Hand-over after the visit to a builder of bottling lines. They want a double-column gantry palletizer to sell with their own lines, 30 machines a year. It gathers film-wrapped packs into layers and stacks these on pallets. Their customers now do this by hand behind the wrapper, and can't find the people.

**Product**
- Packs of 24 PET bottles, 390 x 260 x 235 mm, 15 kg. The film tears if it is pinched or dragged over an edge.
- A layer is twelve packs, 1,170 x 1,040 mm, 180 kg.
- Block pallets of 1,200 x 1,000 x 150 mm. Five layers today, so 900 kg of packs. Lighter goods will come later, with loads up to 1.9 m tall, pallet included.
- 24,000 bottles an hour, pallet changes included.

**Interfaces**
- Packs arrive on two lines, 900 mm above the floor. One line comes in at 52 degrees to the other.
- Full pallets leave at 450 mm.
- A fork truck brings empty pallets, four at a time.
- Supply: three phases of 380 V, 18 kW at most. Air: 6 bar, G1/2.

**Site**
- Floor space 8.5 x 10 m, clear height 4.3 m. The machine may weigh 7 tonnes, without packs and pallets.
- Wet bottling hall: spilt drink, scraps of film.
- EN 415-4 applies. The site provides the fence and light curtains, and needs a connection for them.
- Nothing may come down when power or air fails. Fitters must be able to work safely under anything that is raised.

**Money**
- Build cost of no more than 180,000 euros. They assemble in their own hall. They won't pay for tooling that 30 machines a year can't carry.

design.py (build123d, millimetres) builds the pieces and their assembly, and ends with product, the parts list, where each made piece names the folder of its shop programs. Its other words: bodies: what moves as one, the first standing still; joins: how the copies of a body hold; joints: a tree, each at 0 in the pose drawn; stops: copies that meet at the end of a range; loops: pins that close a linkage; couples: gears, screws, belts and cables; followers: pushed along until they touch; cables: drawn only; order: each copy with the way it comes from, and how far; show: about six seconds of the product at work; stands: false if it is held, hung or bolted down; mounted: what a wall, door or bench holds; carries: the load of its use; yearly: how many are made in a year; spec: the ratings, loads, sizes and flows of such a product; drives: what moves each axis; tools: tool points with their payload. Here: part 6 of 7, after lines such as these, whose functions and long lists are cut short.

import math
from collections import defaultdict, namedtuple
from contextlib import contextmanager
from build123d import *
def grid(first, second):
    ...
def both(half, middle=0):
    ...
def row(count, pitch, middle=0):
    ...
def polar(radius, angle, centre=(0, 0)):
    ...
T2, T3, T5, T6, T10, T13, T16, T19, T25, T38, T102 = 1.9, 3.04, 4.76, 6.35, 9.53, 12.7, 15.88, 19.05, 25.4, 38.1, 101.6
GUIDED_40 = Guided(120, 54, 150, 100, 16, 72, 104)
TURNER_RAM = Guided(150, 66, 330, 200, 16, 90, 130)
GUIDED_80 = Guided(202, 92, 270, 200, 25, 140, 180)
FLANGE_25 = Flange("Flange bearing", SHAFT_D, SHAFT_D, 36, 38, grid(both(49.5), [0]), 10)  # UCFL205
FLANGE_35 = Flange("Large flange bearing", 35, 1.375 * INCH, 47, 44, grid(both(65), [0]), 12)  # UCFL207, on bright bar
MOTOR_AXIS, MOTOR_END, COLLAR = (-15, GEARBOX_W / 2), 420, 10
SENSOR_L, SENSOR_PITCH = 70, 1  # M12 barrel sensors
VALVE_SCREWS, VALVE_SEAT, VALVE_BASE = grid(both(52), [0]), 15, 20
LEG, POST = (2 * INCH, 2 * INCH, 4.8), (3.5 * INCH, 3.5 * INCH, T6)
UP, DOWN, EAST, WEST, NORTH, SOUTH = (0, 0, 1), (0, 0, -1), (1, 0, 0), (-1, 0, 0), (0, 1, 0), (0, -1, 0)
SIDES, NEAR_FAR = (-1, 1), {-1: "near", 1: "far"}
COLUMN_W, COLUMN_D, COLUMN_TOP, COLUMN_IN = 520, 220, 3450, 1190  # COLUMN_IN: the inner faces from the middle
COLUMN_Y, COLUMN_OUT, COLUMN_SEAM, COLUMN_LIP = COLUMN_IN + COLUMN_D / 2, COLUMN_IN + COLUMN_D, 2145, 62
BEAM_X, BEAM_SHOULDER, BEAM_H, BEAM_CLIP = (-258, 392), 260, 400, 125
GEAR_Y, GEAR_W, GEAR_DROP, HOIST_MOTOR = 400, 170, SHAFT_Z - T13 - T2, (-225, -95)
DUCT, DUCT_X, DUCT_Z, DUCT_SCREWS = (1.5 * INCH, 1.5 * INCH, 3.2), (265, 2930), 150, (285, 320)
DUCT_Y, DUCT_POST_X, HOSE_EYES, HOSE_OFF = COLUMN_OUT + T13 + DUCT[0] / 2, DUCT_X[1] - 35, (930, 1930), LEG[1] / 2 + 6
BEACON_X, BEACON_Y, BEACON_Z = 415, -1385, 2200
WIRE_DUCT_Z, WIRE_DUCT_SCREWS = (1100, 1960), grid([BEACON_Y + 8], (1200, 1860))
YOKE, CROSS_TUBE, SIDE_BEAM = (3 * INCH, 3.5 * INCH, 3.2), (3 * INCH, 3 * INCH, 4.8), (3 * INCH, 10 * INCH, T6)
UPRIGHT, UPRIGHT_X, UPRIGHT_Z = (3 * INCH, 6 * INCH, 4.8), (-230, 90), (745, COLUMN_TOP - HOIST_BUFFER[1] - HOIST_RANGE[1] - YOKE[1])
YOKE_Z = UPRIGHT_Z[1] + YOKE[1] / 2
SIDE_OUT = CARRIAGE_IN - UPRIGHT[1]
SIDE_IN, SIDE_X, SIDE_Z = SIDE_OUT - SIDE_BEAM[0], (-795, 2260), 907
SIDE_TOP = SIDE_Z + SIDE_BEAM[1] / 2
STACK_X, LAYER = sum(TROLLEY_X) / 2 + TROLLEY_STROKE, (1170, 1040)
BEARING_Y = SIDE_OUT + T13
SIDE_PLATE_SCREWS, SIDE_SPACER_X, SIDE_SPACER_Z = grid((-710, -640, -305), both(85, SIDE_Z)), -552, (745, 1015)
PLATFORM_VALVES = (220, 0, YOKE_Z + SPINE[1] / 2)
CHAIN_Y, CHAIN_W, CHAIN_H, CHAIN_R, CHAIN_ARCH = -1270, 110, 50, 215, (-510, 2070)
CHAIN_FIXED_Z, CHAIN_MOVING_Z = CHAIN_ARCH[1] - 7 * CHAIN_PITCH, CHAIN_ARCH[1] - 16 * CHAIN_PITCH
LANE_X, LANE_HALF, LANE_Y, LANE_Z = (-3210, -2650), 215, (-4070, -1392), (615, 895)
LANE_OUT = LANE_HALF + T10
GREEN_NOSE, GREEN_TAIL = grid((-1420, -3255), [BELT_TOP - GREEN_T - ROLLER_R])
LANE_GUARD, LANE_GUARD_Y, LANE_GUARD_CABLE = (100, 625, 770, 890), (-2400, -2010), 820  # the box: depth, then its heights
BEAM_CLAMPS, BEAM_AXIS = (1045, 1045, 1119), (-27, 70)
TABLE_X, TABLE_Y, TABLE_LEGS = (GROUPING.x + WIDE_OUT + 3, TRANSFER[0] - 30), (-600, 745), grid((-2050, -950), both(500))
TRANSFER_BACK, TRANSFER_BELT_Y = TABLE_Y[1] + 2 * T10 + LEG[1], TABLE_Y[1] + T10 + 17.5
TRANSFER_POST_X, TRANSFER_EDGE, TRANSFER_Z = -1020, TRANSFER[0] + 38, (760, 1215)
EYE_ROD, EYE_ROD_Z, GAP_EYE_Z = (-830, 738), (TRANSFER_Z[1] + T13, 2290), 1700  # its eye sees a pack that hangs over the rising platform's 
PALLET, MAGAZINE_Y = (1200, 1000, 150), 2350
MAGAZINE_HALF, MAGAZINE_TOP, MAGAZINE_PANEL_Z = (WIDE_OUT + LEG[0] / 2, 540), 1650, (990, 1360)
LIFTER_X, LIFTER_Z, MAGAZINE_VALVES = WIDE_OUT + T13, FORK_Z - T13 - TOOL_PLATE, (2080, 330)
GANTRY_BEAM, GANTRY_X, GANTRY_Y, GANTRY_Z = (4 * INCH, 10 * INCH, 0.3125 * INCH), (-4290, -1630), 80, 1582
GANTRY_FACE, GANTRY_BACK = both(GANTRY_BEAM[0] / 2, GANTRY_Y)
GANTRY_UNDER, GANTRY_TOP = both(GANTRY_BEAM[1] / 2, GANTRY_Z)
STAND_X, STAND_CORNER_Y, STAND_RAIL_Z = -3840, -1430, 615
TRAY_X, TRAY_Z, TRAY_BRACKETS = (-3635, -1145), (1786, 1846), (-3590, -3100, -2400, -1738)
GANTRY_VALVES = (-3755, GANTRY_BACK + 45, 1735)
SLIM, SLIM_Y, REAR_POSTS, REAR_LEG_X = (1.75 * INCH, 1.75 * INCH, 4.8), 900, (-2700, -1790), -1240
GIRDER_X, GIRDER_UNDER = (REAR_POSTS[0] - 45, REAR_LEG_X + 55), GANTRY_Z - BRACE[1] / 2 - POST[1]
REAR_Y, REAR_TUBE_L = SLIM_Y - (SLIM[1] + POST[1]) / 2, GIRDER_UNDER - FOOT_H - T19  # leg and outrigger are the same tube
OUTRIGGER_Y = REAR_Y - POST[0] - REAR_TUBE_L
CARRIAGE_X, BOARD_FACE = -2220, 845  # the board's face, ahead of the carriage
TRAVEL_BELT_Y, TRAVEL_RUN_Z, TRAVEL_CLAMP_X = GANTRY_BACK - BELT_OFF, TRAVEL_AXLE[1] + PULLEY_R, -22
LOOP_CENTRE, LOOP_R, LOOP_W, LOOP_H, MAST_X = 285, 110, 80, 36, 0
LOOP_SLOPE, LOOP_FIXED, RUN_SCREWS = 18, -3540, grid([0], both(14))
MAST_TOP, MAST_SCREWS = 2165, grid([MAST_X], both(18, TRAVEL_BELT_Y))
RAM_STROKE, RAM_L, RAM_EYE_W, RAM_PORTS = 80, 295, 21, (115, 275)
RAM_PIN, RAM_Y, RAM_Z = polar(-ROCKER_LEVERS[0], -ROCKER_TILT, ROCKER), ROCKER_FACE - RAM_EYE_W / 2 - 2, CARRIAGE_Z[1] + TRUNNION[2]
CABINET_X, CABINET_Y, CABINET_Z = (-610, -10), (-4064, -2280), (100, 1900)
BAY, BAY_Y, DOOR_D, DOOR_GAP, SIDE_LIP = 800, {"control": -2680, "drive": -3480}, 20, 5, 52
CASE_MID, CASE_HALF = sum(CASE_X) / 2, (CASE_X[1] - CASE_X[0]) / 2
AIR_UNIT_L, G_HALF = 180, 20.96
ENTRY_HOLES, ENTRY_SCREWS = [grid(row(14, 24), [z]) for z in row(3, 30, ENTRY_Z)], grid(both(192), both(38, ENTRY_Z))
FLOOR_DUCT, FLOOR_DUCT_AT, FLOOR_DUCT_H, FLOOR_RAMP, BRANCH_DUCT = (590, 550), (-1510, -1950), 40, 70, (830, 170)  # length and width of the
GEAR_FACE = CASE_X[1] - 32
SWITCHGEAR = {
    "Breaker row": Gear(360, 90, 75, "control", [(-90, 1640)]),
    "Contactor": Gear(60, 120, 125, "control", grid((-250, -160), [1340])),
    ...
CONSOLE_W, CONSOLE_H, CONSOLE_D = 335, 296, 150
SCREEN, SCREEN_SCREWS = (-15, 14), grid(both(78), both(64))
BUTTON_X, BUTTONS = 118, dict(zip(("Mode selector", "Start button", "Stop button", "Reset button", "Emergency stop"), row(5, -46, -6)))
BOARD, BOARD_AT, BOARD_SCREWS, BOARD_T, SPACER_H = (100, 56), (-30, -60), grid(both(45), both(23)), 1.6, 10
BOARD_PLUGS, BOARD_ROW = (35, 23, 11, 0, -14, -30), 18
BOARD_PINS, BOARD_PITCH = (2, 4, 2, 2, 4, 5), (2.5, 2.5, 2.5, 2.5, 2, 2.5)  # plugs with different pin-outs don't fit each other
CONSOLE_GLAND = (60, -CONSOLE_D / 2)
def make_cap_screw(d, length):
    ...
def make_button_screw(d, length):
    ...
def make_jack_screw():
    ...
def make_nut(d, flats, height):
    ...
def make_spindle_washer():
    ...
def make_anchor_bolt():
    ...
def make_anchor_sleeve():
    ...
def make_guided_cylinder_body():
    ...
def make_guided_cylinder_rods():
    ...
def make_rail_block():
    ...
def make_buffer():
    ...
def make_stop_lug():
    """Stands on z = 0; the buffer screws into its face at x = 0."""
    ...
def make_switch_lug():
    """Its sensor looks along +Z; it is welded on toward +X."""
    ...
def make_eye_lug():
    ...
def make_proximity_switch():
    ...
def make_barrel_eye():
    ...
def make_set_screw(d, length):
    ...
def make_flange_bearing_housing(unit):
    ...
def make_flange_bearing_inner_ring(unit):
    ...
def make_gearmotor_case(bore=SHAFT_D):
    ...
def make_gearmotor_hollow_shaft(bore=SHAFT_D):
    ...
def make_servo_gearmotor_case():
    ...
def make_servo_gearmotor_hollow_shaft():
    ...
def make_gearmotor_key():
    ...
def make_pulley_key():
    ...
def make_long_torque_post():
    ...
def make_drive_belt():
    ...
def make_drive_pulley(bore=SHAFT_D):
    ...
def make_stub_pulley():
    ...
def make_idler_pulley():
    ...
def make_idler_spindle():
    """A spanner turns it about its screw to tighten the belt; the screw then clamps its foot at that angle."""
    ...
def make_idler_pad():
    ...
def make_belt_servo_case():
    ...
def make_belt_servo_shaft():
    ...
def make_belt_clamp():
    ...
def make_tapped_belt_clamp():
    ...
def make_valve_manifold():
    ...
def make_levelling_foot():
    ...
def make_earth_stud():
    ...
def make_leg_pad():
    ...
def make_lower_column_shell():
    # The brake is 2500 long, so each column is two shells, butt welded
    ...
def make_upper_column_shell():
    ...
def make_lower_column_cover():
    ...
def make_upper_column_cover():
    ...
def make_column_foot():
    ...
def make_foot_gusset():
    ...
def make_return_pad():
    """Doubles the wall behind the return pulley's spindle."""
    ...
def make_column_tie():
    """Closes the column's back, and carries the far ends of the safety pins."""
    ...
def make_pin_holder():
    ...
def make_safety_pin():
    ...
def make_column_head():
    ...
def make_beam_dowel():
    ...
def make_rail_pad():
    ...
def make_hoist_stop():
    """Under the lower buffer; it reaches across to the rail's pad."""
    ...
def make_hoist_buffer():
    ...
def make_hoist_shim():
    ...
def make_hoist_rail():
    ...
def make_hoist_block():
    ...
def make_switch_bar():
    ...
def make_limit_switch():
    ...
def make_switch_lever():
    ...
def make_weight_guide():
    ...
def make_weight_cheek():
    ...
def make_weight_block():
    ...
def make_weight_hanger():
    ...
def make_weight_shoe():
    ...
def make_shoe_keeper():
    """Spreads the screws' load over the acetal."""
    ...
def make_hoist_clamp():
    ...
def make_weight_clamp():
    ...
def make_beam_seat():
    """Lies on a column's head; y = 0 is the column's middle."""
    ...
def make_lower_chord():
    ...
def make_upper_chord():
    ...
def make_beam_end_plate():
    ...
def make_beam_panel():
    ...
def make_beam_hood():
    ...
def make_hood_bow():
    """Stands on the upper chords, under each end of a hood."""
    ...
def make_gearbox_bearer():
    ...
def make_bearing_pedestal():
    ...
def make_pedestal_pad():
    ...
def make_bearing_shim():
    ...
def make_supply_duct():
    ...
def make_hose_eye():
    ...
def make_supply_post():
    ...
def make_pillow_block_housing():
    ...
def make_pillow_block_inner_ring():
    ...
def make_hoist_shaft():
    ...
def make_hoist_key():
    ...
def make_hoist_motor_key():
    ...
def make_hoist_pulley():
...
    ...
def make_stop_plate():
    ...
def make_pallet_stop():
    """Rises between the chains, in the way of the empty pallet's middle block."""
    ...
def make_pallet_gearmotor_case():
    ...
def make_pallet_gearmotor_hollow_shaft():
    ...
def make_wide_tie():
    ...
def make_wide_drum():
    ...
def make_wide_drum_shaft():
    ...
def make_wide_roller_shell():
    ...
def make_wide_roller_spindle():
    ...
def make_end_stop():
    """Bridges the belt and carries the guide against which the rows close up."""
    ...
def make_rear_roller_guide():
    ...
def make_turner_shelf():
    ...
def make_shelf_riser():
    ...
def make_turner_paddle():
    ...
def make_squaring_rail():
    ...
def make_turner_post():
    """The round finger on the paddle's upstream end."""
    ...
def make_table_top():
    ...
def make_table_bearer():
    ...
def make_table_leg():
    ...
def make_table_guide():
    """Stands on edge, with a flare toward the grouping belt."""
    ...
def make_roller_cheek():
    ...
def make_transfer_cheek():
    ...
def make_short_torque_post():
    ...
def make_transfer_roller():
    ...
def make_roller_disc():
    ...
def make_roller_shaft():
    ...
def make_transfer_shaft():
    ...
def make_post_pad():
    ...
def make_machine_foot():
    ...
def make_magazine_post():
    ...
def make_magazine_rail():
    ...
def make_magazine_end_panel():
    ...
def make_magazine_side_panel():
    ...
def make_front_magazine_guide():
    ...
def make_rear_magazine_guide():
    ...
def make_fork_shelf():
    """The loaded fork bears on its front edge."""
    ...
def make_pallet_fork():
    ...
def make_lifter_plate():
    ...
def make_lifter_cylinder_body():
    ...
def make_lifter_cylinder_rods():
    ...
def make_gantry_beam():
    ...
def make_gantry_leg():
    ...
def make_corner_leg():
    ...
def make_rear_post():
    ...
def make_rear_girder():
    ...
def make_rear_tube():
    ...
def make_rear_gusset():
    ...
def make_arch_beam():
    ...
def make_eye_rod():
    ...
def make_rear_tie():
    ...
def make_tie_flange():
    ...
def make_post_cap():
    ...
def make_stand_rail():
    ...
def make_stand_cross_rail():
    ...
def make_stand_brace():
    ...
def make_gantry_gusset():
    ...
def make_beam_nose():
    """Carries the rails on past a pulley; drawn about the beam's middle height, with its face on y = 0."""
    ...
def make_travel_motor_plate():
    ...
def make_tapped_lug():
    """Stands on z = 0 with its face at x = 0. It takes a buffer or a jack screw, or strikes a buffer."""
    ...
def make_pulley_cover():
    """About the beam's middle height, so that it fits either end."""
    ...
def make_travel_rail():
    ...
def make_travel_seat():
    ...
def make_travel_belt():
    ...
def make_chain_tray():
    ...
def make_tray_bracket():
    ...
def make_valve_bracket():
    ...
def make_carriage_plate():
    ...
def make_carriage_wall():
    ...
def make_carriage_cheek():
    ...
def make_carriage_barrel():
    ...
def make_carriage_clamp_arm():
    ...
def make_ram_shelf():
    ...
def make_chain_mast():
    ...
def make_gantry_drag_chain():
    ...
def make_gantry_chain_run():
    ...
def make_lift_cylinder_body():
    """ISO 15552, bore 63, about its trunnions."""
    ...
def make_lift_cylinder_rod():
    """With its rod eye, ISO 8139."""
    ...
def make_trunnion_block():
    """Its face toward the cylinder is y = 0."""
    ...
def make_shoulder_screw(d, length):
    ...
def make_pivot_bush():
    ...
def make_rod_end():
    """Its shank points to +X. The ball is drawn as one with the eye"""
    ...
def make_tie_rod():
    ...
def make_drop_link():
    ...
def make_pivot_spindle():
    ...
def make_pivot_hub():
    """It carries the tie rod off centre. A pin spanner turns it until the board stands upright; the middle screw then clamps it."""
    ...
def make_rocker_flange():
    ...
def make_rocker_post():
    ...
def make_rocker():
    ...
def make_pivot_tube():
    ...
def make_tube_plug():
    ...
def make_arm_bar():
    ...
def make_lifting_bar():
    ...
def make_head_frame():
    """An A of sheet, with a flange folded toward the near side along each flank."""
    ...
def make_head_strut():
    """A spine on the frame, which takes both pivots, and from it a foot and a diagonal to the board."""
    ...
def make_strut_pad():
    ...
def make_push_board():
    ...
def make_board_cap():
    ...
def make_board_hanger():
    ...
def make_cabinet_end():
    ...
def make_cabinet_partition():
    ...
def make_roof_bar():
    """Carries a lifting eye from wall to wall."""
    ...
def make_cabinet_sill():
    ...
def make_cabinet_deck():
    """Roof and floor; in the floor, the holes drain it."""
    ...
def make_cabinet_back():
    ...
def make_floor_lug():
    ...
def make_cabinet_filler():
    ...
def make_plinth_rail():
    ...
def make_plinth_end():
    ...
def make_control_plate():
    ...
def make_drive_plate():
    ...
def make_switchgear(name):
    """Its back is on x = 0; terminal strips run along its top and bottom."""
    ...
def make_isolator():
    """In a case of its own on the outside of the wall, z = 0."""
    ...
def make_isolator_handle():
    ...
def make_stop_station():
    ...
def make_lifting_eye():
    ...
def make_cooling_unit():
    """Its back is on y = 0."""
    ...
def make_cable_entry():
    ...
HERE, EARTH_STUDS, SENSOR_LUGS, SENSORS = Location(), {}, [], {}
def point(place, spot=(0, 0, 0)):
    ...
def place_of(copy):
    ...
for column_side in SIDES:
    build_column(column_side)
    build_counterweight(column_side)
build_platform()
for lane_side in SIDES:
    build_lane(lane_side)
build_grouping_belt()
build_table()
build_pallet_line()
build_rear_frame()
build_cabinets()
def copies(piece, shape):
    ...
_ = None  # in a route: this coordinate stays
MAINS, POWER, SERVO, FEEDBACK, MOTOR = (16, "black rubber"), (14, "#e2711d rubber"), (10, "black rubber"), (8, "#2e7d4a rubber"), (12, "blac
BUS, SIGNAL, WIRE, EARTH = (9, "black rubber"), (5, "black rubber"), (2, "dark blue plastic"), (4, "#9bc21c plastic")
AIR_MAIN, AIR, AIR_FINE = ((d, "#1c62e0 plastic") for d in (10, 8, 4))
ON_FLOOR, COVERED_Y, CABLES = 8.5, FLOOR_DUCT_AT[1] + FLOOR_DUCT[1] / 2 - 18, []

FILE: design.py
def lay(kind, *route, bend=0):
    """A route lists corners; a body's name says what the next ones are tied to. Each corner is rounded."""
    body, corners, through = "frame", [], []
    for item in route:
        if isinstance(item, str):
            body = item
            continue
        spot = Vector([old if new is None else new for old, new in zip(corners[-1][1] if corners else item, item)])
        if not corners or (spot - corners[-1][1]).length > 0.5:
            corners.append((body, spot))
    for k, ((first, a), (second, b)) in enumerate(zip(corners, corners[1:])):
        way, turns = (b - a).normalized(), (k > 0, k < len(corners) - 2)
        r = min(bend or 3.5 * kind[0], (b - a).length / max(sum(turns), 1))
        for on, spot in ((first, a + way * r * turns[0]), (second, b - way * r * turns[1])):
            if not through or (spot - Vector(through[-1][1])).length > 0.5:
                through.append([on, [round(v, 2) for v in spot], [round(v, 4) for v in way]])
    CABLES.append({"d": kind[0], "finish": kind[1], "through": through})


def lead(copy, spot, way, length=45):
    """The last two corners before a plug at that spot of a copy, which points that way."""
    return [point(place_of(copy), Vector(spot) + Vector(way) * length), point(place_of(copy), spot)]


def gear_front(copy, y=0, reach=420):
    depth = SWITCHGEAR[copy.rpartition("-")[0]].depth
    return lead(copy, (-depth, y, 0), WEST, reach + GEAR_FACE - depth)


def from_cabinet(copy, tier, hole, y=0):
    """From under a piece of switchgear, through that grommet, down to the floor."""
    x, z = ENTRY_HOLES[tier][hole]
    under = lead(copy, (-25, y, -SWITCHGEAR[copy.rpartition("-")[0]].height / 2), DOWN, 80 + 14 * hole)[::-1]
    return [*under, (CASE_MID + x, _, _), (_, CABINET_Y[1] - 100 + 30 * tier, _), (_, _, z), (_, CABINET_Y[1] + 80 + 15 * (hole + 14 * tier), _), (_, _, ON_FLOOR)]


def valve(manifold, station, side, length=30):
    return lead(f"Valve manifold-{manifold}", (row(4, 21)[station], 14 * side, 62), UP, length)[::-1]


def cylinder_port(copy, size, side, length=45):
    return lead(copy, (-size.length / 2 + side * (size.length / 2 - 45), 0, size.height + 14), UP, length)


def sensor_plug(name, length=25):
    return lead(SENSORS[name], (0, 0, -SENSOR_L), DOWN, length)


def wire_cabinets():
    def link(kind, first, second, reach, start=12, end=-12):
        a, b = gear_front(first, start, reach), gear_front(second, end, reach)
        lay(kind, *a[::-1], (_, _, b[0][2]), *b)

    supply, load = (lead("Isolator-1", (x, 0, 0), DOWN, 70) for x in both(12))
    lay(MAINS, *supply[::-1], (_, _, 500), *from_cabinet("Terminal row-1", 1, 0)[2:], (CABINET_X[1] + 70, _, _), (_, CABINET_Y[1] - 500, _))
    feed = gear_front("Breaker row-1", 160, -load[0][0])
    lay(MAINS, *load[::-1], (_, _, feed[0][2]), *feed)
    for pair in (("Breaker row-1", "Contactor-2"), ("Contactor-2", "Contactor-1"), ("Contactor-1", "Drive breaker row-1")):
        link(MAINS, *pair, 470)
    drives = ["Hoist drive-1", *(f"Servo drive-{k}" for k in (2, 1)), *(f"Inverter-{k}" for k in range(1, 8))]
    for k, (y, name) in enumerate(zip(row(12, 45), sorted(drives, key=lambda name: point(place_of(name))[1]))):
        link(MOTOR if name == drives[0] else SERVO, "Drive breaker row-1", name, 410 + 14 * (k % 3), y, 0)
    link(SERVO, "Hoist drive-1", "Braking resistor-1", 445, 45)
    for k, pair in enumerate((("Breaker row-1", "Power supply-1"), ("Power supply-1", "Terminal row-1"), ("Terminal row-1", "Controller-1"), ("Controller-1", "Safety relay-1"), ("Safety relay-1", "Contactor-2"), ("Safety relay-1", "Contactor-1"))):
        link(SIGNAL, *pair, 310 + 14 * k)
    link(SIGNAL, "Terminal row-1", "Safety relay-1", 410, -60, 0)
    for source, y in (("Controller-1", 14), ("Safety relay-1", 21), ("Power supply-1", 28)):  # motion bus, safe torque off, 24 V for logic and brakes
        for pair in zip([source, *drives], drives):
            link(SIGNAL, *pair, 365 + y, -y, y)
    button = lead("Stop station-2", (0, 0, 0), DOWN, 100)
    relay = gear_front("Safety relay-1", 6, -button[0][0])
    lay(SIGNAL, *button[::-1], (_, relay[0][1], _), *relay)
    lay(BUS, *from_cabinet("Terminal row-1", 2, 5, -220), (CABINET_X[1] + 95, _, _), (_, CABINET_Y[1] - 500, _))  # to the site's fence and light curtains
    lay(SIGNAL, *gear_front("Terminal row-1", -200, 470)[::-1], (_, CABINET_Y[0], _))


def wire_earth():
    stud = lambda name, length=70: lead(EARTH_STUDS[name], (0, 0, 16), UP, length)
    for k, (bay, y) in enumerate(BAY_Y.items()):
        end, door = stud(bay), stud(bay + " door")
        lay(EARTH, *gear_front("Terminal row-1", 220 - 440 * k, -end[0][0])[::-1], (_, end[0][1], _), *end)
        lay(EARTH, *stud(bay, 40)[::-1], (_, y + 200, _), (CASE_MID, _, 200), bay + " door", *door, bend=60)
    foot = stud("portal")
    beside_foot = [(foot[0][0], foot[0][1] - 80, ON_FLOOR), (foot[0][0], foot[0][1] - 80, foot[0][2]), *foot]
    lay(EARTH, *from_cabinet("Terminal row-1", 1, 1, 230), (foot[0][0], _, _), *beside_foot)
    on_floor = lambda name: beside_foot if name == "portal" else [(*stud(name)[0][:2], ON_FLOOR), *stud(name)]
    for first, second in (("portal", "pallet"), ("portal", "gantry"), ("table", "gantry"), ("portal", "far lane"), ("far lane", "near lane"), ("near lane", "grouping")):
        covered = {"gantry": [(_, COVERED_Y, _), (FLOOR_DUCT_AT[0] - 55, _, _), (_, OUTRIGGER_Y - 120, _)], "far lane": [(_, COVERED_Y, _)]}.get(second, []) * (first == "portal")
        lay(EARTH, *on_floor(first)[::-1], *covered, (on_floor(second)[0][0], _, _), *on_floor(second))


def wire_conveyors():
    gland = lambda copy: lead(copy, (143, MOTOR_AXIS[0], MOTOR_AXIS[1] + 102), WEST, 90)
    rise = lambda x, end: [(x, _, _), (_, end[0][1], _), (end[0][0], _, _), *end]
    for k, x in enumerate((-3305, -3290, -2580, -2565, -3275)):
        lay(MOTOR, *from_cabinet(f"Inverter-{k + 1}", 0, k), *rise(x, gland(f"Gearmotor case-{k + 1}")))
    lay(MOTOR, *from_cabinet("Inverter-6", 1, 2), *rise(STACK_X + 450, gland("Pallet gearmotor case-1")))
    end, eye = gland("Gearmotor case-6"), lead("Photo eye-3", (30, -33, -62), DOWN, 28)
    lay(MOTOR, *from_cabinet("Inverter-7", 0, 5), (FLOOR_DUCT_AT[0] + 55, _, _), (_, 680, _), (TRANSFER_POST_X - 65, _, _), (_, TRANSFER_BELT_Y, _), (_, _, end[0][2] + 30), (_, end[0][1], _), (end[0][0], _, _), end[1])
    lay(SIGNAL, *from_cabinet("Terminal row-1", 2, 2, -180), (FLOOR_DUCT_AT[0] + 70, _, _), (_, 660, _), (TRANSFER_POST_X - 30, _, _), (_, _, 120), (_, TABLE_Y[1] + 5, 230), (_, _, 700), (_, TRANSFER_BACK + 4, _), (_, _, TRANSFER_Z[1] + 25), (eye[0][0], _, _), (_, EYE_ROD[1], _), (_, _, eye[0][2]), *eye)
    through_guard = [(LANE_X[0] - LANE_OUT - 8, _, _), (_, _, LANE_GUARD_CABLE), (_, GREEN_NOSE[0] - 180, _), (_, _, sensor_plug("near outlet")[0][2])]
    for k, (lane, x, y, way) in enumerate((("near", -3260, sum(LANE_GUARD_Y) / 2, through_guard), ("far", -2595, -1480, []))):
        plug = sensor_plug(lane + " outlet", 18)
        lay(SIGNAL, *from_cabinet("Terminal row-1", 2, k, -165 - 8 * k), (x, _, _), (_, y, _), *way, (plug[0][0], _, _), (_, _, plug[0][2]), *plug)
    for k, x in enumerate((-3245, -2750)):
        lay(SIGNAL, *from_cabinet("Terminal row-1", 0, 9 + k, 30 * k), *rise(x, lead(f"Photo eye-{k + 1}", (30, -33, -62), DOWN)))
    for k, hole in enumerate((3, 7, 8), 1):
        lay(SIGNAL, *from_cabinet("Terminal row-1", 1, hole, -60 - 30 * k), *rise(-3200 - 10 * k, lead(f"Beam switch-{k}", (-28, *BEAM_AXIS), WEST)))
    box, top = lambda *spot: point(place_of("Console shell-1"), spot), T3 - CONSOLE_D + SPACER_H + BOARD_T
    outside, (x, z) = box(CONSOLE_GLAND[0], -CONSOLE_H / 2 - 80, CONSOLE_GLAND[1]), CONSOLE_GLAND
    lay(BUS, *from_cabinet("Terminal row-1", 0, 11, 60), (-3320, _, _), (_, outside[1], _), (-3660, _, _), (_, _, 400), outside, box(x, BOARD_AT[1] - BOARD_ROW, z), box(BOARD_AT[0], BOARD_AT[1] - BOARD_ROW, z), box(BOARD_AT[0], BOARD_AT[1] - BOARD_ROW, top))
    for k, (u, v, w) in enumerate([(BUTTON_X, y, -48) for y in BUTTONS.values()] + [(*SCREEN, -42)]):
        x, y, z = BOARD_AT[0] + BOARD_PLUGS[k], BOARD_AT[1] + BOARD_ROW, -78 - 5 * k
        for pin in row(BOARD_PINS[k], BOARD_PITCH[k]):
            lay(WIRE, box(u + pin, v, w), box(u + pin, v, z + pin), box(x + pin, y, z + pin), box(x + pin, y, top))


def from_air_unit(k):
    return [*lead("Air unit-1", (25 + 14 * k, 0, -28), DOWN)[::-1], (_, _, 400 + 14 * k)]


def wire_portal():
    riser = lambda x: [(x + 150, _, _), (_, BEACON_Y + 13, _), (_, _, WIRE_DUCT_Z[0] - 60), (x, _, _)]
    for k, (kind, x) in enumerate(((POWER, 368), (FEEDBACK, 353))):
        plug = lead("Hoist gearmotor case-1", (both(35, HOIST_MOTOR[0])[k], HOIST_MOTOR[1] - 118, 390), SOUTH, 70)
        lay(kind, *from_cabinet("Hoist drive-1", 1, 4 + k, 30 * k), *riser(x), (_, _, 2020), (285 - 15 * k, _, 2140), (_, _, COLUMN_TOP - 22), (_, -830, _), (_, -760 + 20 * k, COLUMN_TOP + 24), (plug[0][0], _, _), (_, -520, _), (_, -300, plug[0][2]), *plug)
    lay(SIGNAL, *from_cabinet("Terminal row-1", 1, 9, 90), *riser(341), (_, _, 2100), *lead("Beacon base-1", (0, 0, -12), DOWN, 88))
    inlet, behind = lead("Air unit-1", (AIR_UNIT_L - 14, 0, 0), EAST, 70), DUCT_Y + HOSE_OFF
    along_bar = [(DUCT_POST_X + 400, behind, 150), (DUCT_POST_X, _, _), (_, _, COLUMN_TOP + DUCT_Z), (BEAM_X[1] + 10, _, _), (_, _, COLUMN_TOP + 20), (_, BEACON_Y + 35, _)]
    lay(AIR_MAIN, *along_bar, (_, _, COLUMN_TOP - 50), (270, _, _), (_, _, 2140), (300, BEACON_Y + 13, 2020), (_, _, WIRE_DUCT_Z[0] - 35), (inlet[0][0], inlet[0][1], _), *inlet)
    end = lead("Air unit-1", (40, -27, 0), SOUTH)
    lay(SIGNAL, *from_cabinet("Terminal row-1", 1, 11, 210), (540, _, _), (_, end[0][1], _), (_, _, 470), (end[0][0], _, _), *end)
    low, high = (lead(f"Limit switch-{k}", (-17, 0, -50), DOWN) for k in (1, 2))
    lay(SIGNAL, *from_cabinet("Terminal row-1", 1, 10, 120), (-400, _, _), (_, low[0][1], _), (_, _, 330), (low[0][0], _, _), *low)
    lay(SIGNAL, *lead("Limit switch-1", (-17, 20, 0), NORTH)[::-1], (_, _, high[0][2]), *high)
    for k, end in enumerate(("lower", "upper")):
        plug = sensor_plug(end + " slow-down", 90 + 8 * k)
        lay(SIGNAL, *from_cabinet("Terminal row-1", 2, 3, -196 - 8 * k), (-410 - 8 * k, _, _), (_, plug[0][1], _), (_, _, 390), (plug[0][0], _, _), *plug)


def wire_platform():
    x, z = CHAIN_ARCH

    def through_chain(k):
        y = CHAIN_Y - 26 + 22 * k
        arch = [polar(CHAIN_R / math.cos(math.radians(15)), angle, CHAIN_ARCH) for angle in range(15, 180, 30)]
        return [(_, y, _), (_, _, CHAIN_FIXED_Z), "platform", *[(u, y, v) for u, v in arch], (_, _, 850 - 14 * k), (_, -BEARING_Y - 18 - 14 * k, _)]

    up_column = [(x + CHAIN_R, _, _), (_, -1640, _), (_, _, 330)]
    to_valves = lambda k: [(SIDE_SPACER_X - 86, _, _), (_, _, SIDE_TOP + 10), (UPRIGHT_X[0] - 62, _, _), (_, _, UPRIGHT_Z[1] - 12), (_, 50 - SIDE_OUT - 14 * k, _), (UPRIGHT_X[1] - 56, _, _), (_, _, YOKE_Z - 21 + 14 * k), (_, 30 * k - 45, _), (_, _, YOKE_Z + 54), (PLATFORM_VALVES[0] - 60, _, _)]
    plug, under = lead("Servo gearmotor case-1", (300, MOTOR_AXIS[0] - 22, MOTOR_AXIS[1] + 90), UP, 60), SIDE_Z - SIDE_BEAM[1] / 2
    lay(SERVO, *from_cabinet("Servo drive-2", 1, 6), *up_column, *through_chain(0), (SIDE_X[0] + 25, _, under - 22), (_, plug[0][1], _), *plug)
    lay(BUS, *from_cabinet("Terminal row-1", 1, 12, 150), *up_column, *through_chain(1), *to_valves(1))
    lay(AIR_MAIN, *from_air_unit(0), (_, -COLUMN_OUT - 30, _), (x + CHAIN_R, _, _), *through_chain(2), *to_valves(2))
    for side in SIDES:
        for station, toward in enumerate((-1, 1, -1)):
            end, gap = cylinder_port(f"Guided cylinder body-{station + 1}", GUIDED_40, side), 5 * side + 10 * station
            lay(AIR, "platform", *valve(1, station, side), (_, toward * (75 + gap), _), (_, _, YOKE_Z + gap), (UPRIGHT_X[1] + 55 + gap, _, _), (_, toward * (SIDE_OUT - 10 + gap), _), (_, _, SIDE_TOP + 6), (end[0][0] - 110 + gap, _, _), (_, _, end[0][2]), (_, end[0][1], _), *end)
        end = cylinder_port("Lifter cylinder body-1", GUIDED_80, side, 35)
        lay(AIR, "platform", *valve(1, 3, side), (_, 125 * side, _), (_, _, end[0][2]), (end[0][0], _, _), *end)
    lock = lead("Lifter cylinder body-1", (-20, 101, GUIDED_80.height / 2), NORTH, 40)
    lay(AIR_FINE, "platform", *lead("Valve manifold-1", (45, 30, VALVE_BASE / 2), NORTH, lock[0][1] - 30)[::-1], (_, _, lock[0][2]), *lock)
    plug = sensor_plug("layer")
    lay(SIGNAL, "platform", *lead("Valve manifold-1", (-45, -30, VALVE_BASE / 2), SOUTH, 25)[::-1], (_, _, YOKE_Z - 30), (UPRIGHT_X[1] + 43, _, _), (_, plug[0][1] - 20, _), (_, _, plug[0][2]), (plug[0][0], _, _), *plug)


def wire_magazine():
    inlet = lambda k, y: [(point(place_of(f"Valve manifold-{k}"), (0, 0, VALVE_BASE / 2))[0], MAGAZINE_VALVES[0] + y, z) for z in (150, MAGAZINE_VALVES[1] - 30)]
    rise = lambda x, end: [(x, _, _), (_, _, ON_FLOOR), (_, end[0][1], _), (end[0][0], _, _), *end]
    lay(BUS, *from_cabinet("Terminal row-1", 1, 13, 180), *rise(550, inlet(2, -40)))
    lay(AIR_MAIN, *from_air_unit(2), *rise(450, inlet(2, -20)))
    for kind, y in ((BUS, 40), (AIR_MAIN, 20)):
        lay(kind, *inlet(2, y)[::-1], *inlet(3, y))
    for k in (1, 2):
        lock = lead(f"Lifter cylinder body-{k + 1}", (-20, 60, GUIDED_80.height), UP, 80)
        lay(AIR, *valve(k + 1, 1, 1), (lock[0][0], _, _), (_, _, lock[0][2]), *lock)
    for (k, half), side in grid(list(enumerate(("left", "right"), 1)), SIDES):
        end = cylinder_port(f"Lifter cylinder body-{k + 1}", GUIDED_80, side)
        lay(AIR, *valve(k + 1, 0, side), (end[0][0], _, _), (_, _, end[0][2]), *end)
        end = cylinder_port(f"Guided cylinder body-{k + 3}", GUIDED_40, side, 130)
        lay(AIR, *valve(k + 1, 3, side, 80 - 6 * side), (end[0][0], _, _), (_, _, end[0][2] - 150), half + " lifter", (_, _, end[0][2]), *end, bend=60)
    for side in SIDES:
        end = cylinder_port("Guided cylinder body-6", GUIDED_40, side, 60 + 10 * side)
        lay(AIR, *valve(2, 2, side, 40 + 5 * side), (_, _, 200 + 5 * side), (_, end[0][1], _), (end[0][0], _, _), *end)
    for k, name in enumerate(("exit", "stack", "magazine")):
        end = inlet(3, -10 - 10 * k)
        lay(SIGNAL, *sensor_plug(name, 45)[::-1], (STACK_X + 500 + 8 * k, _, _), (_, end[0][1], _), (_, _, end[0][2]), *end)
    button = lead("Stop station-1", (0, -36, 28), SOUTH, 100)
    lay(SIGNAL, *from_cabinet("Terminal row-1", 2, 4, -212), (STACK_X + 430, _, _), (_, MAGAZINE_Y - MAGAZINE_HALF[1] + 32, _), (button[0][0] + 6, _, _), (_, _, button[0][2]), *button)

def wire_gantry():
    def up_rear_leg(k):
        behind = REAR_Y + POST[0] / 2 + 8
        return [(FLOOR_DUCT_AT[0] - 38 + 15 * k, _, _), (_, behind + 110, _), (REAR_LEG_X - 26 + 13 * k, _, _), (_, _, 170), (_, behind, _), (_, _, GIRDER_UNDER + 18 + 13 * k), (REAR_POSTS[1] + 75 + 13 * k, _, _), (_, _, GANTRY_Z + 20), (_, GANTRY_BACK + 85, _)]

    def along_beam(k, x):
        return [*up_rear_leg(k), (_, GANTRY_BACK + 25 + 12 * k, _), (_, _, GANTRY_UNDER + 40), (x, _, _)]

    def through_chain(k, inlet):
        y, centre = TRAVEL_BELT_Y - 12 + 24 * k, (CARRIAGE_X + LOOP_CENTRE, TRAY_Z[0] + T3 + 5 + LOOP_H / 2 + LOOP_R)
        loop = [polar(LOOP_R / math.cos(math.radians(13.5)), angle, centre) for angle in row(6, 27, -LOOP_SLOPE / 2)]
        end = lead("Valve manifold-5", (60, inlet, VALVE_BASE / 2), EAST, 70 + 15 * k)
        down_mast = [(CARRIAGE_X + MAST_X + 15, _, MAST_TOP - T6 - 32), (CARRIAGE_X + MAST_X - 50, _, _), (_, _, end[0][2]), (_, end[0][1], _), *end]
        return [(_, _, centre[1] - LOOP_R), (_, y, _), (TRAY_X[0] + 150, _, _), "carriage", *[(u, y, v) for u, v in loop], *down_mast]

    into_gantry_valves = lambda x: [(_, GANTRY_VALVES[1] + 110, _), *lead("Valve manifold-4", (x, 30, VALVE_BASE / 2), NORTH, 80)]
    lay(BUS, *from_cabinet("Terminal row-1", 0, 12, -30), *along_beam(0, TRAY_X[0] - 24), *through_chain(0, 12))
    lay(AIR, *valve(4, 3, -1, 75), (TRAY_X[0] + 50, _, _), (TRAY_X[0] + 90, TRAVEL_BELT_Y + 12, _), *through_chain(1, -12))
    lay(BUS, *from_cabinet("Terminal row-1", 0, 13, -60), *along_beam(1, GANTRY_VALVES[0] + 20), *into_gantry_valves(20))
    lay(AIR_MAIN, *from_air_unit(1), (_, -COLUMN_OUT - 44, _), (-450, _, _), (_, _, 22), (_, COVERED_Y - 14, _), *along_beam(2, GANTRY_VALVES[0] - 20), *into_gantry_valves(-20))
    end = lead("Belt servo case-1", (60, 0, -170), EAST, 50)
    lay(SERVO, *from_cabinet("Servo drive-1", 0, 8), *up_rear_leg(4)[:-1], (_, end[0][1], _), (_, _, end[0][2]), *end)
    sensor, end = lead("Lift cylinder body-1", (24, 0, RAM_L + 40), UP, 20), lead("Valve manifold-5", (40, 30, VALVE_BASE / 2), NORTH, 40)
    lay(SIGNAL, "lift cylinder", *sensor[::-1], (sensor[0][0] + 20, RAM_Y + 50, _), (_, _, RAM_Z + 130), "carriage", (end[0][0] - 30, end[0][1], end[0][2]), *end)
    lock, end = lead("Lift cylinder body-1", (37.5, 0, 50), EAST, 40), valve(5, 1, 1, 50)[::-1]
    lay(AIR_FINE, "lift cylinder", *lock[::-1], "carriage", *end, bend=25)
    for side, z in zip(SIDES, RAM_PORTS):
        end = cylinder_port("Long cylinder body-1", TURNER_RAM, side, 30 + 6 * side)
        lay(AIR, *valve(4, 0, side), (STAND_X + 60 + 5 * side, GANTRY_BACK + 115, _), (_, _, STAND_RAIL_Z + 55), (_, end[0][1], _), (STAND_X - 100 + 20 * side, _, 860), (_, _, end[0][2]), *end, bend=70)
        port, end = lead("Lift cylinder body-1", (-58, 0, z), WEST, 40), valve(5, 3, side, 90 + 8 * side)[::-1]
        loop = [(CARRIAGE_X - 215 - 30 * side, RAM_Y - 10, RAM_Z + 0.7 * z), "carriage", (CARRIAGE_X - 215 - 30 * side, RAM_Y - 50, RAM_Z + 10), (CARRIAGE_X - 50, end[0][1] - 15, RAM_Z + 85 + 5 * side)]
        lay(AIR, "lift cylinder", *port[::-1], *loop, (end[0][0] - 30, _, end[0][2] + 40), *end, bend=60)
    lock = lead("Long cylinder body-1", (-20, 30, TURNER_RAM.height), UP, 60)
    lay(AIR_FINE, *valve(4, 1, 1), (STAND_X + 75, GANTRY_BACK + 115, _), (_, _, STAND_RAIL_Z + 55), (_, lock[0][1], _), (STAND_X - 100, _, 860), (_, _, lock[0][2]), *lock, bend=70)


for wire_up in (wire_cabinets, wire_earth, wire_conveyors, wire_portal, wire_platform, wire_magazine, wire_gantry):
    wire_up()

if __name__ == "__main__":
    assembly = Compound(children=[
        *copies("Column foot", make_column_foot()),  # Column foot
        *copies("Lower column shell", make_lower_column_shell()),  # Lower column shell
        *copies("Upper column shell", make_upper_column_shell()),  # Upper column shell
        *copies("Weight guide", make_weight_guide()),  # Weight guide
        *copies("Foot gusset", make_foot_gusset()),  # Foot gusset
        *copies("Column tie", make_column_tie()),  # Column tie
        *copies("Column head", make_column_head()),  # Column head
        *copies("Return pad", make_return_pad()),  # Return pad
        *copies("Rail pad", make_rail_pad()),  # Rail pad
        *copies("Hoist stop", make_hoist_stop()),  # Hoist stop
        *copies("Pin holder", make_pin_holder()),  # Pin holder
        *copies("Earth stud", make_earth_stud()),  # Earth stud
        *copies("Beacon bracket", make_beacon_bracket()),  # Beacon bracket
        *copies("Beacon shelf", make_beacon_shelf()),  # Beacon shelf
        *copies("Chain anchor", make_chain_anchor()),  # Chain anchor
        *copies("Hoist rail", make_hoist_rail()),  # Hoist rail
        *copies("Hoist block", make_hoist_block()),  # Hoist block
        *copies("Cap screw M8x30", make_cap_screw(8, 30)),  # Cap screw M8x30
        *copies("Hoist buffer", make_hoist_buffer()),  # Hoist buffer
        *copies("Beam dowel", make_beam_dowel()),  # Beam dowel
        *copies("Return spindle", make_return_spindle()),  # Return spindle
        *copies("Return pulley", make_return_pulley()),  # Return pulley
        *copies("Spindle washer", make_spindle_washer()),  # Spindle washer
        *copies("Cap screw M20x50", make_cap_screw(20, 50)),  # Cap screw M20x50
        *copies("Anchor sleeve", make_anchor_sleeve()),  # Anchor sleeve
        *copies("Anchor bolt", make_anchor_bolt()),  # Anchor bolt
        *copies("Safety pin", make_safety_pin()),  # Safety pin
        *copies("Hoist chain end", make_hoist_chain_end()),  # Hoist chain end
        *copies("Button screw M6x12", make_button_screw(6, 12)),  # Button screw M6x12
        *copies("Weight cheek", make_weight_cheek()),  # Weight cheek
        *copies("Weight block", make_weight_block()),  # Weight block
        *copies("Weight hanger", make_weight_hanger()),  # Weight hanger
        *copies("Weight shoe", make_weight_shoe()),  # Weight shoe
        *copies("Shoe keeper", make_shoe_keeper()),  # Shoe keeper
        *copies("Cap screw M8x25", make_cap_screw(8, 25)),  # Cap screw M8x25
        *copies("Switch bar", make_switch_bar()),  # Switch bar
        *copies("Switch lug", make_switch_lug()),  # Switch lug
        *copies("Proximity switch", make_proximity_switch()),  # Proximity switch
        *copies("Sensor nut", make_nut(12, 18, 6)),  # Sensor nut
        *copies("Side beam", make_side_beam()),  # Side beam
        *copies("Platform cross tube", make_platform_cross_tube()),  # Platform cross tube
        *copies("Platform end tube", make_platform_end_tube()),  # Platform end tube
        *copies("Side beam cap", make_side_beam_cap()),  # Side beam cap
        *copies("Carriage upright", make_carriage_upright()),  # Carriage upright
        *copies("Hoist plate", make_hoist_plate()),  # Hoist plate
        *copies("Belt anchor", make_belt_anchor()),  # Belt anchor
        *copies("Hoist striker", make_hoist_striker()),  # Hoist striker
        *copies("Bearing pad", make_bearing_pad()),  # Bearing pad
        *copies("Trolley seat", make_trolley_seat()),  # Trolley seat
        *copies("Stop lug", make_stop_lug()),  # Stop lug
        *copies("Idler pad", make_idler_pad()),  # Idler pad
        *copies("Switch cam", make_switch_cam()),  # Switch cam
        *copies("Platform yoke", make_platform_yoke()),  # Platform yoke
        *copies("Platform cross bar", make_platform_cross_bar()),  # Platform cross bar
        *copies("Platform spine", make_platform_spine()),  # Platform spine
        *copies("Long cylinder plate", make_long_cylinder_plate()),  # Long cylinder plate
        *copies("Platform stay", make_platform_stay()),  # Platform stay
        *copies("Cylinder shelf", make_cylinder_shelf()),  # Cylinder shelf
        *copies("Chain bracket", make_chain_bracket()),  # Chain bracket
        *copies("Trolley rail", make_trolley_rail()),  # Trolley rail
        *copies("Rail block", make_rail_block()),  # Rail block
        *copies("Cap screw M6x20", make_cap_screw(6, 20)),  # Cap screw M6x20
        *copies("Buffer", make_buffer()),  # Buffer
        *copies("Hoist shim", make_hoist_shim()),  # Hoist shim
        *copies("Trolley cheek", make_trolley_cheek()),  # Trolley cheek
        *copies("Trolley rib", make_trolley_rib()),  # Trolley rib
        *copies("Trolley plate", make_trolley_plate()),  # Trolley plate
        *copies("Clamp base", make_clamp_base()),  # Clamp base
        *copies("Trolley striker", make_trolley_striker()),  # Trolley striker
        *copies("Trolley shim", make_trolley_shim()),  # Trolley shim
        *copies("Cap screw M6x16", make_cap_screw(6, 16)),  # Cap screw M6x16
        *copies("Drive pulley", make_drive_pulley()),  # Drive pulley
        *copies("Stub pulley", make_stub_pulley()),  # Stub pulley
        *copies("Trolley shaft", make_trolley_shaft()),  # Trolley shaft
        *copies("Pulley key", make_pulley_key()),  # Pulley key
        *copies("Set screw M6x6", make_set_screw(6, 6)),  # Set screw M6x6
        *copies("Flange bearing housing", make_flange_bearing_housing(FLANGE_25)),  # Flange bearing housing
        *copies("Flange bearing inner ring", make_flange_bearing_inner_ring(FLANGE_25)),  # Flange bearing inner ring
        *copies("Cap screw M10x25", make_cap_screw(10, 25)),  # Cap screw M10x25
        *copies("Idler spindle", make_idler_spindle()),  # Idler spindle
        *copies("Idler pulley", make_idler_pulley()),  # Idler pulley
        *copies("Cap screw M12x65", make_cap_screw(12, 65)),  # Cap screw M12x65
        *copies("Side plate", make_side_plate()),  # Side plate
        *copies("Side spacer", make_side_spacer()),  # Side spacer
        *copies("Tapped lug", make_tapped_lug()),  # Tapped lug
        *copies("Cap screw M8x65", make_cap_screw(8, 65)),  # Cap screw M8x65
        *copies("Cap screw M8x20", make_cap_screw(8, 20)),  # Cap screw M8x20
        *copies("Stub shaft", make_stub_shaft()),  # Stub shaft
        *copies("Side motor shaft", make_side_motor_shaft()),  # Side motor shaft
        *copies("Drive belt", make_drive_belt()),  # Drive belt
        *copies("Side cheek", make_side_cheek()),  # Side cheek
        *copies("Gearmotor key", make_gearmotor_key()),  # Gearmotor key
        *copies("Servo gearmotor case", make_servo_gearmotor_case()),  # Servo gearmotor case
        *copies("Servo gearmotor hollow shaft", make_servo_gearmotor_hollow_shaft()),  # Servo gearmotor hollow shaft
        *copies("Trolley belt", make_trolley_belt()),  # Trolley belt
        *copies("Belt clamp", make_belt_clamp()),  # Belt clamp
        *copies("Guided cylinder body", make_guided_cylinder_body()),  # Guided cylinder body
        *copies("Guided cylinder rods", make_guided_cylinder_rods()),  # Guided cylinder rods
        *copies("Centring bar", make_centring_bar()),  # Centring bar
        *copies("Button screw M8x16", make_button_screw(8, 16)),  # Button screw M8x16
        *copies("Bar pad", make_bar_pad()),  # Bar pad
        *copies("Lifter cylinder body", make_lifter_cylinder_body()),  # Lifter cylinder body
        *copies("Lifter cylinder rods", make_lifter_cylinder_rods()),  # Lifter cylinder rods
        *copies("Cap screw M8x100", make_cap_screw(8, 100)),  # Cap screw M8x100
        *copies("Rear bar", make_rear_bar()),  # Rear bar
        *copies("Barrel eye", make_barrel_eye()),  # Barrel eye
        *copies("Valve manifold", make_valve_manifold()),  # Valve manifold
        *copies("Cap screw M6x25", make_cap_screw(6, 25)),  # Cap screw M6x25
        *copies("Chain post", make_chain_post()),  # Chain post
        *copies("Button screw M6x20", make_button_screw(6, 20)),  # Button screw M6x20
        *copies("Nut M6", make_nut(6, 10, 3.2)),  # Nut M6
        *copies("Hoist drag chain", make_hoist_drag_chain()),  # Hoist drag chain
        *copies("Beam seat", make_beam_seat()),  # Beam seat
        *copies("Bearing pedestal", make_bearing_pedestal()),  # Bearing pedestal
        *copies("Pedestal pad", make_pedestal_pad()),  # Pedestal pad
        *copies("Lower chord", make_lower_chord()),  # Lower chord
        *copies("Gearbox bearer", make_gearbox_bearer()),  # Gearbox bearer
        *copies("Beam end plate", make_beam_end_plate()),  # Beam end plate
        *copies("Upper chord", make_upper_chord()),  # Upper chord
        *copies("Bearing shim", make_bearing_shim()),  # Bearing shim
        *copies("Hoist shaft", make_hoist_shaft()),  # Hoist shaft
        *copies("Hoist motor key", make_hoist_motor_key()),  # Hoist motor key
        *copies("Hoist gearmotor case", make_hoist_gearmotor_case()),  # Hoist gearmotor case
        *copies("Hoist gearmotor hollow shaft", make_hoist_gearmotor_hollow_shaft()),  # Hoist gearmotor hollow shaft
        *copies("Set screw M10x10", make_set_screw(10, 10)),  # Set screw M10x10
        *copies("Pillow block housing", make_pillow_block_housing()),  # Pillow block housing
        *copies("Pillow block inner ring", make_pillow_block_inner_ring()),  # Pillow block inner ring
        *copies("Hoist key", make_hoist_key()),  # Hoist key
        *copies("Hoist pulley", make_hoist_pulley()),  # Hoist pulley
        *copies("Cap screw M16x45", make_cap_screw(16, 45)),  # Cap screw M16x45
        *copies("Cap screw M16x30", make_cap_screw(16, 30)),  # Cap screw M16x30
        *copies("Hoist belt", make_hoist_belt()),  # Hoist belt
        *copies("Weight clamp", make_weight_clamp()),  # Weight clamp
        *copies("Cap screw M10x35", make_cap_screw(10, 35)),  # Cap screw M10x35
        *copies("Hoist clamp", make_hoist_clamp()),  # Hoist clamp
        *copies("Lower column cover", make_lower_column_cover()),  # Lower column cover
        *copies("Upper column cover", make_upper_column_cover()),  # Upper column cover
        *copies("Beam panel", make_beam_panel()),  # Beam panel
        *copies("Hood bow", make_hood_bow()),  # Hood bow
        *copies("Beam hood", make_beam_hood()),  # Beam hood
        *copies("Button screw M5x8", make_button_screw(5, 8)),  # Button screw M5x8
        *copies("Limit switch", make_limit_switch()),  # Limit switch
        *copies("Switch lever", make_switch_lever()),  # Switch lever
        *copies("Cap screw M5x45", make_cap_screw(5, 45)),  # Cap screw M5x45
        *copies("Supply duct", make_supply_duct()),  # Supply duct
        *copies("Hose eye", make_hose_eye()),  # Hose eye
        *copies("Supply post", make_supply_post()),  # Supply post
        *copies("Post pad", make_post_pad()),  # Post pad
        *copies("Machine foot", make_machine_foot()),  # Machine foot
        *copies("Wiring duct", make_wiring_duct()),  # Wiring duct
        *copies("Beacon base", make_beacon_base()),  # Beacon base
        *copies("Green lamp", make_green_lamp()),  # Green lamp
        *copies("Amber lamp", make_amber_lamp()),  # Amber lamp
        *copies("Red lamp", make_red_lamp()),  # Red lamp
        *copies("Lane side", make_lane_side()),  # Lane side
        *copies("Lane tie", make_lane_tie()),  # Lane tie
        *copies("Lane leg", make_lane_leg()),  # Lane leg
        *copies("Leg pad", make_leg_pad()),  # Leg pad
        *copies("Long torque post", make_long_torque_post()),  # Long torque post
        *copies("Belt bed", make_belt_bed()),  # Belt bed
        *copies("Inlet dead plate", make_inlet_dead_plate()),  # Inlet dead plate
        *copies("Outlet dead plate", make_outlet_dead_plate()),  # Outlet dead plate
        *copies("Eye lug", make_eye_lug()),  # Eye lug
        *copies("Chain bed", make_chain_bed()),  # Chain bed
        *copies("Curved bed", make_curved_bed()),  # Curved bed
        *copies("Inner skirt", make_inner_skirt()),  # Inner skirt
        *copies("Outer skirt", make_outer_skirt()),  # Outer skirt
        *copies("Return bed", make_return_bed()),  # Return bed
        *copies("Lane guard", make_lane_guard()),  # Lane guard
        *copies("Skirt bracket", make_skirt_bracket()),  # Skirt bracket
        *copies("Guide post", make_guide_post()),  # Guide post
        *copies("Tail tie", make_tail_tie()),  # Tail tie
        *copies("Tail leg", make_tail_leg()),  # Tail leg
        *copies("Post bracket", make_post_bracket()),  # Post bracket
        *copies("Mast bracket", make_mast_bracket()),  # Mast bracket
        *copies("Sensor mast", make_sensor_mast()),  # Sensor mast
        *copies("Lane mast bracket", make_lane_mast_bracket()),  # Lane mast bracket
        *copies("Levelling foot", make_levelling_foot()),  # Levelling foot
        *copies("Return shoe", make_return_shoe()),  # Return shoe
        *copies("Lane shaft", make_lane_shaft()),  # Lane shaft
        *copies("Lane drum", make_lane_drum()),  # Lane drum
        *copies("Drum disc", make_drum_disc()),  # Drum disc
        *copies("Slat sprocket", make_slat_sprocket()),  # Slat sprocket
        *copies("Lane roller spindle", make_lane_roller_spindle()),  # Lane roller spindle
        *copies("Lane roller shell", make_lane_roller_shell()),  # Lane roller shell
        *copies("Tail roller spindle", make_tail_roller_spindle()),  # Tail roller spindle
        *copies("Tail roller shell", make_tail_roller_shell()),  # Tail roller shell
        *copies("Gearmotor case", make_gearmotor_case()),  # Gearmotor case
        *copies("Gearmotor hollow shaft", make_gearmotor_hollow_shaft()),  # Gearmotor hollow shaft
        *copies("Head track", make_head_track()),  # Head track
        *copies("Corner track", make_corner_track()),  # Corner track
        *copies("Green belt", make_green_belt()),  # Green belt
        *copies("Curved slat chain", make_curved_slat_chain()),  # Curved slat chain
        *copies("Short roller guide", make_short_roller_guide()),  # Short roller guide
        *copies("Cross clamp", make_cross_clamp()),  # Cross clamp
        *copies("Long guide rod", make_long_guide_rod()),  # Long guide rod
        *copies("Guide rail", make_guide_rail()),  # Guide rail
        *copies("Middle roller guide", make_middle_roller_guide()),  # Middle roller guide
        *copies("Short guide rod", make_short_guide_rod()),  # Short guide rod
        *copies("Inner curved guide", make_inner_curved_guide()),  # Inner curved guide
        *copies("Outer curved guide", make_outer_curved_guide()),  # Outer curved guide
        *copies("Straight bed", make_straight_bed()),  # Straight bed
        *copies("Straight skirt", make_straight_skirt()),  # Straight skirt
        *copies("Tail track", make_tail_track()),  # Tail track
        *copies("Straight slat chain", make_straight_slat_chain()),  # Straight slat chain
        *copies("Long roller guide", make_long_roller_guide()),  # Long roller guide
        *copies("Photo eye", make_photo_eye()),  # Photo eye
        *copies("Reflector", make_reflector()),  # Reflector
        *copies("Beam switch", make_beam_switch()),  # Beam switch
        *copies("Grouping side", make_grouping_side()),  # Grouping side
        *copies("Wide tie", make_wide_tie()),  # Wide tie
        *copies("Grouping leg", make_grouping_leg()),  # Grouping leg
        *copies("Jack lug", make_jack_lug()),  # Jack lug
        *copies("Grouping bed", make_grouping_bed()),  # Grouping bed
        *copies("End stop", make_end_stop()),  # End stop
        *copies("Shelf riser", make_shelf_riser()),  # Shelf riser
        *copies("Turner shelf", make_turner_shelf()),  # Turner shelf
        *copies("Wide drum shaft", make_wide_drum_shaft()),  # Wide drum shaft
        *copies("Wide drum", make_wide_drum()),  # Wide drum
        *copies("Wide roller spindle", make_wide_roller_spindle()),  # Wide roller spindle
        *copies("Wide roller shell", make_wide_roller_shell()),  # Wide roller shell
        *copies("Take-up block", make_take_up_block()),  # Take-up block
        *copies("Jack nut", make_nut(12, 18, 10.8)),  # Jack nut
        *copies("Jack screw", make_jack_screw()),  # Jack screw
        *copies("Grouping belt", make_grouping_belt()),  # Grouping belt
        *copies("Rear roller guide", make_rear_roller_guide()),  # Rear roller guide
        *copies("Long cylinder body", make_long_cylinder_body()),  # Long cylinder body
        *copies("Long cylinder rods", make_long_cylinder_rods()),  # Long cylinder rods
        *copies("Turner paddle", make_turner_paddle()),  # Turner paddle
        *copies("Squaring rail", make_squaring_rail()),  # Squaring rail
        *copies("Turner post", make_turner_post()),  # Turner post
        *copies("Table top", make_table_top()),  # Table top
        *copies("Table bearer", make_table_bearer()),  # Table bearer
        *copies("Table leg", make_table_leg()),  # Table leg
        *copies("Table guide", make_table_guide()),  # Table guide
        *copies("Roller cheek", make_roller_cheek()),  # Roller cheek
        *copies("Transfer cheek", make_transfer_cheek()),  # Transfer cheek
        *copies("Eye rod", make_eye_rod()),  # Eye rod
        *copies("Short torque post", make_short_torque_post()),  # Short torque post
        *copies("Roller shaft", make_roller_shaft()),  # Roller shaft
        *copies("Transfer roller", make_transfer_roller()),  # Transfer roller
        *copies("Roller disc", make_roller_disc()),  # Roller disc
        *copies("Transfer shaft", make_transfer_shaft()),  # Transfer shaft
        *copies("Pallet drive side", make_pallet_drive_side()),  # Pallet drive side
        *copies("Pallet tail side", make_pallet_tail_side()),  # Pallet tail side
        *copies("Pallet leg", make_pallet_leg()),  # Pallet leg
        *copies("Beam prop", make_beam_prop()),  # Beam prop
        *copies("Chain skid", make_chain_skid()),  # Chain skid
        *copies("Chain beam", make_chain_beam()),  # Chain beam
        *copies("Pallet guide", make_pallet_guide()),  # Pallet guide
        *copies("Stop plate", make_stop_plate()),  # Stop plate
        *copies("Magazine post", make_magazine_post()),  # Magazine post
        *copies("Magazine end panel", make_magazine_end_panel()),  # Magazine end panel
        *copies("Magazine rail", make_magazine_rail()),  # Magazine rail
        *copies("Magazine side panel", make_magazine_side_panel()),  # Magazine side panel
        *copies("Front magazine guide", make_front_magazine_guide()),  # Front magazine guide
        *copies("Rear magazine guide", make_rear_magazine_guide()),  # Rear magazine guide
        *copies("Lifter plate", make_lifter_plate()),  # Lifter plate
        *copies("Chain guide", make_chain_guide()),  # Chain guide
        *copies("Pallet shaft", make_pallet_shaft()),  # Pallet shaft
        *copies("Sprocket key", make_sprocket_key()),  # Sprocket key
        *copies("Pallet sprocket", make_pallet_sprocket()),  # Pallet sprocket
        *copies("Large flange bearing housing", make_flange_bearing_housing(FLANGE_35)),  # Large flange bearing housing
        *copies("Large flange bearing inner ring", make_flange_bearing_inner_ring(FLANGE_35)),  # Large flange bearing inner ring
        *copies("Cap screw M12x30", make_cap_screw(12, 30)),  # Cap screw M12x30
        *copies("Pallet gearmotor key", make_pallet_gearmotor_key()),  # Pallet gearmotor key
        *copies("Pallet gearmotor case", make_pallet_gearmotor_case()),  # Pallet gearmotor case
        *copies("Pallet gearmotor hollow shaft", make_pallet_gearmotor_hollow_shaft()),  # Pallet gearmotor hollow shaft
        *copies("Tail axle", make_tail_axle()),  # Tail axle
        *copies("Idler sprocket inner ring", make_idler_sprocket_inner_ring()),  # Idler sprocket inner ring
        *copies("Idler sprocket", make_idler_sprocket()),  # Idler sprocket
        *copies("Pallet chain", make_pallet_chain()),  # Pallet chain
        *copies("Fork shelf", make_fork_shelf()),  # Fork shelf
        *copies("Pallet fork", make_pallet_fork()),  # Pallet fork
        *copies("Pallet stop", make_pallet_stop()),  # Pallet stop
        *copies("Stop station", make_stop_station()),  # Stop station
        *copies("Button screw M5x12", make_button_screw(5, 12)),  # Button screw M5x12
        *copies("Gantry beam", make_gantry_beam()),  # Gantry beam
        *copies("Gantry leg", make_gantry_leg()),  # Gantry leg
        *copies("Stand rail", make_stand_rail()),  # Stand rail
        *copies("Corner leg", make_corner_leg()),  # Corner leg
        *copies("Post cap", make_post_cap()),  # Post cap
        *copies("Stand brace", make_stand_brace()),  # Stand brace
        *copies("Stand cross rail", make_stand_cross_rail()),  # Stand cross rail
        *copies("Gantry gusset", make_gantry_gusset()),  # Gantry gusset
        *copies("Beam nose", make_beam_nose()),  # Beam nose
        *copies("Travel motor plate", make_travel_motor_plate()),  # Travel motor plate
        *copies("Tray bracket", make_tray_bracket()),  # Tray bracket
        *copies("Chain tray", make_chain_tray()),  # Chain tray
        *copies("Valve bracket", make_valve_bracket()),  # Valve bracket
        *copies("Travel seat", make_travel_seat()),  # Travel seat
        *copies("Travel rail", make_travel_rail()),  # Travel rail
        *copies("Rear girder", make_rear_girder()),  # Rear girder
        *copies("Rear tube", make_rear_tube()),  # Rear tube
        *copies("Rear post", make_rear_post()),  # Rear post
        *copies("Rear gusset", make_rear_gusset()),  # Rear gusset
        *copies("Rear tie", make_rear_tie()),  # Rear tie
        *copies("Tie flange", make_tie_flange()),  # Tie flange
        *copies("Arch beam", make_arch_beam()),  # Arch beam
        *copies("Belt servo case", make_belt_servo_case()),  # Belt servo case
        *copies("Belt servo shaft", make_belt_servo_shaft()),  # Belt servo shaft
        *copies("Travel belt", make_travel_belt()),  # Travel belt
        *copies("Pulley cover", make_pulley_cover()),  # Pulley cover
        *copies("Carriage plate", make_carriage_plate()),  # Carriage plate
        *copies("Carriage barrel", make_carriage_barrel()),  # Carriage barrel
        *copies("Carriage cheek", make_carriage_cheek()),  # Carriage cheek
        *copies("Carriage wall", make_carriage_wall()),  # Carriage wall
        *copies("Ram shelf", make_ram_shelf()),  # Ram shelf
        *copies("Carriage clamp arm", make_carriage_clamp_arm()),  # Carriage clamp arm
        *copies("Chain mast", make_chain_mast()),  # Chain mast
        *copies("Tapped belt clamp", make_tapped_belt_clamp()),  # Tapped belt clamp
        *copies("Gantry chain run", make_gantry_chain_run()),  # Gantry chain run
        *copies("Gantry drag chain", make_gantry_drag_chain()),  # Gantry drag chain
        *copies("Pivot tube", make_pivot_tube()),  # Pivot tube
        *copies("Lifting bar", make_lifting_bar()),  # Lifting bar
        *copies("Arm bar", make_arm_bar()),  # Arm bar
        *copies("Tube plug", make_tube_plug()),  # Tube plug
        *copies("Pivot bush", make_pivot_bush()),  # Pivot bush
        *copies("Pivot spindle", make_pivot_spindle()),  # Pivot spindle
        *copies("Rocker flange", make_rocker_flange()),  # Rocker flange
        *copies("Rocker post", make_rocker_post()),  # Rocker post
        *copies("Rocker", make_rocker()),  # Rocker
        *copies("Shoulder screw 20x30", make_shoulder_screw(20, 30)),  # Shoulder screw 20x30
        *copies("Lift cylinder body", make_lift_cylinder_body()),  # Lift cylinder body
        *copies("Lift cylinder rod", make_lift_cylinder_rod()),  # Lift cylinder rod
        *copies("Trunnion block", make_trunnion_block()),  # Trunnion block
        *copies("Shoulder screw 16x25", make_shoulder_screw(16, 25)),  # Shoulder screw 16x25
        *copies("Drop link", make_drop_link()),  # Drop link
        *copies("Rod end", make_rod_end()),  # Rod end
        *copies("Shoulder screw 12x16", make_shoulder_screw(12, 16)),  # Shoulder screw 12x16
        *copies("Push board", make_push_board()),  # Push board
        *copies("Board cap", make_board_cap()),  # Board cap
        *copies("Board hanger", make_board_hanger()),  # Board hanger
        *copies("Strut pad", make_strut_pad()),  # Strut pad
        *copies("Head frame", make_head_frame()),  # Head frame
        *copies("Head strut", make_head_strut()),  # Head strut
        *copies("Pivot hub", make_pivot_hub()),  # Pivot hub
        *copies("Tie rod", make_tie_rod()),  # Tie rod
        *copies("Plinth rail", make_plinth_rail()),  # Plinth rail
        *copies("Plinth end", make_plinth_end()),  # Plinth end
        *copies("Floor lug", make_floor_lug()),  # Floor lug
        *copies("Cabinet deck", make_cabinet_deck()),  # Cabinet deck
        *copies("Cabinet partition", make_cabinet_partition()),  # Cabinet partition
        *copies("Cabinet end", make_cabinet_end()),  # Cabinet end
        *copies("Cabinet filler", make_cabinet_filler()),  # Cabinet filler
        *copies("Cabinet back", make_cabinet_back()),  # Cabinet back
        *copies("Control plate", make_control_plate()),  # Control plate
        *copies("Drive plate", make_drive_plate()),  # Drive plate
        *copies("Roof bar", make_roof_bar()),  # Roof bar
        *copies("Cabinet sill", make_cabinet_sill()),  # Cabinet sill
        *copies("Lifting eye", make_lifting_eye()),  # Lifting eye
        *copies("Cooling unit", make_cooling_unit()),  # Cooling unit
        *copies("Cable entry", make_cable_entry()),  # Cable entry
        *copies("Isolator", make_isolator()),  # Isolator
        *copies("Isolator handle", make_isolator_handle()),  # Isolator handle
        *copies("Breaker row", make_switchgear("Breaker row")),  # Breaker row
        *copies("Contactor", make_switchgear("Contactor")),  # Contactor
        *copies("Safety relay", make_switchgear("Safety relay")),  # Safety relay
        *copies("Power supply", make_switchgear("Power supply")),  # Power supply
        *copies("Controller", make_switchgear("Controller")),  # Controller
        *copies("Terminal row", make_switchgear("Terminal row")),  # Terminal row
        *copies("Hoist drive", make_switchgear("Hoist drive")),  # Hoist drive
        *copies("Servo drive", make_switchgear("Servo drive")),  # Servo drive
        *copies("Inverter", make_switchgear("Inverter")),  # Inverter
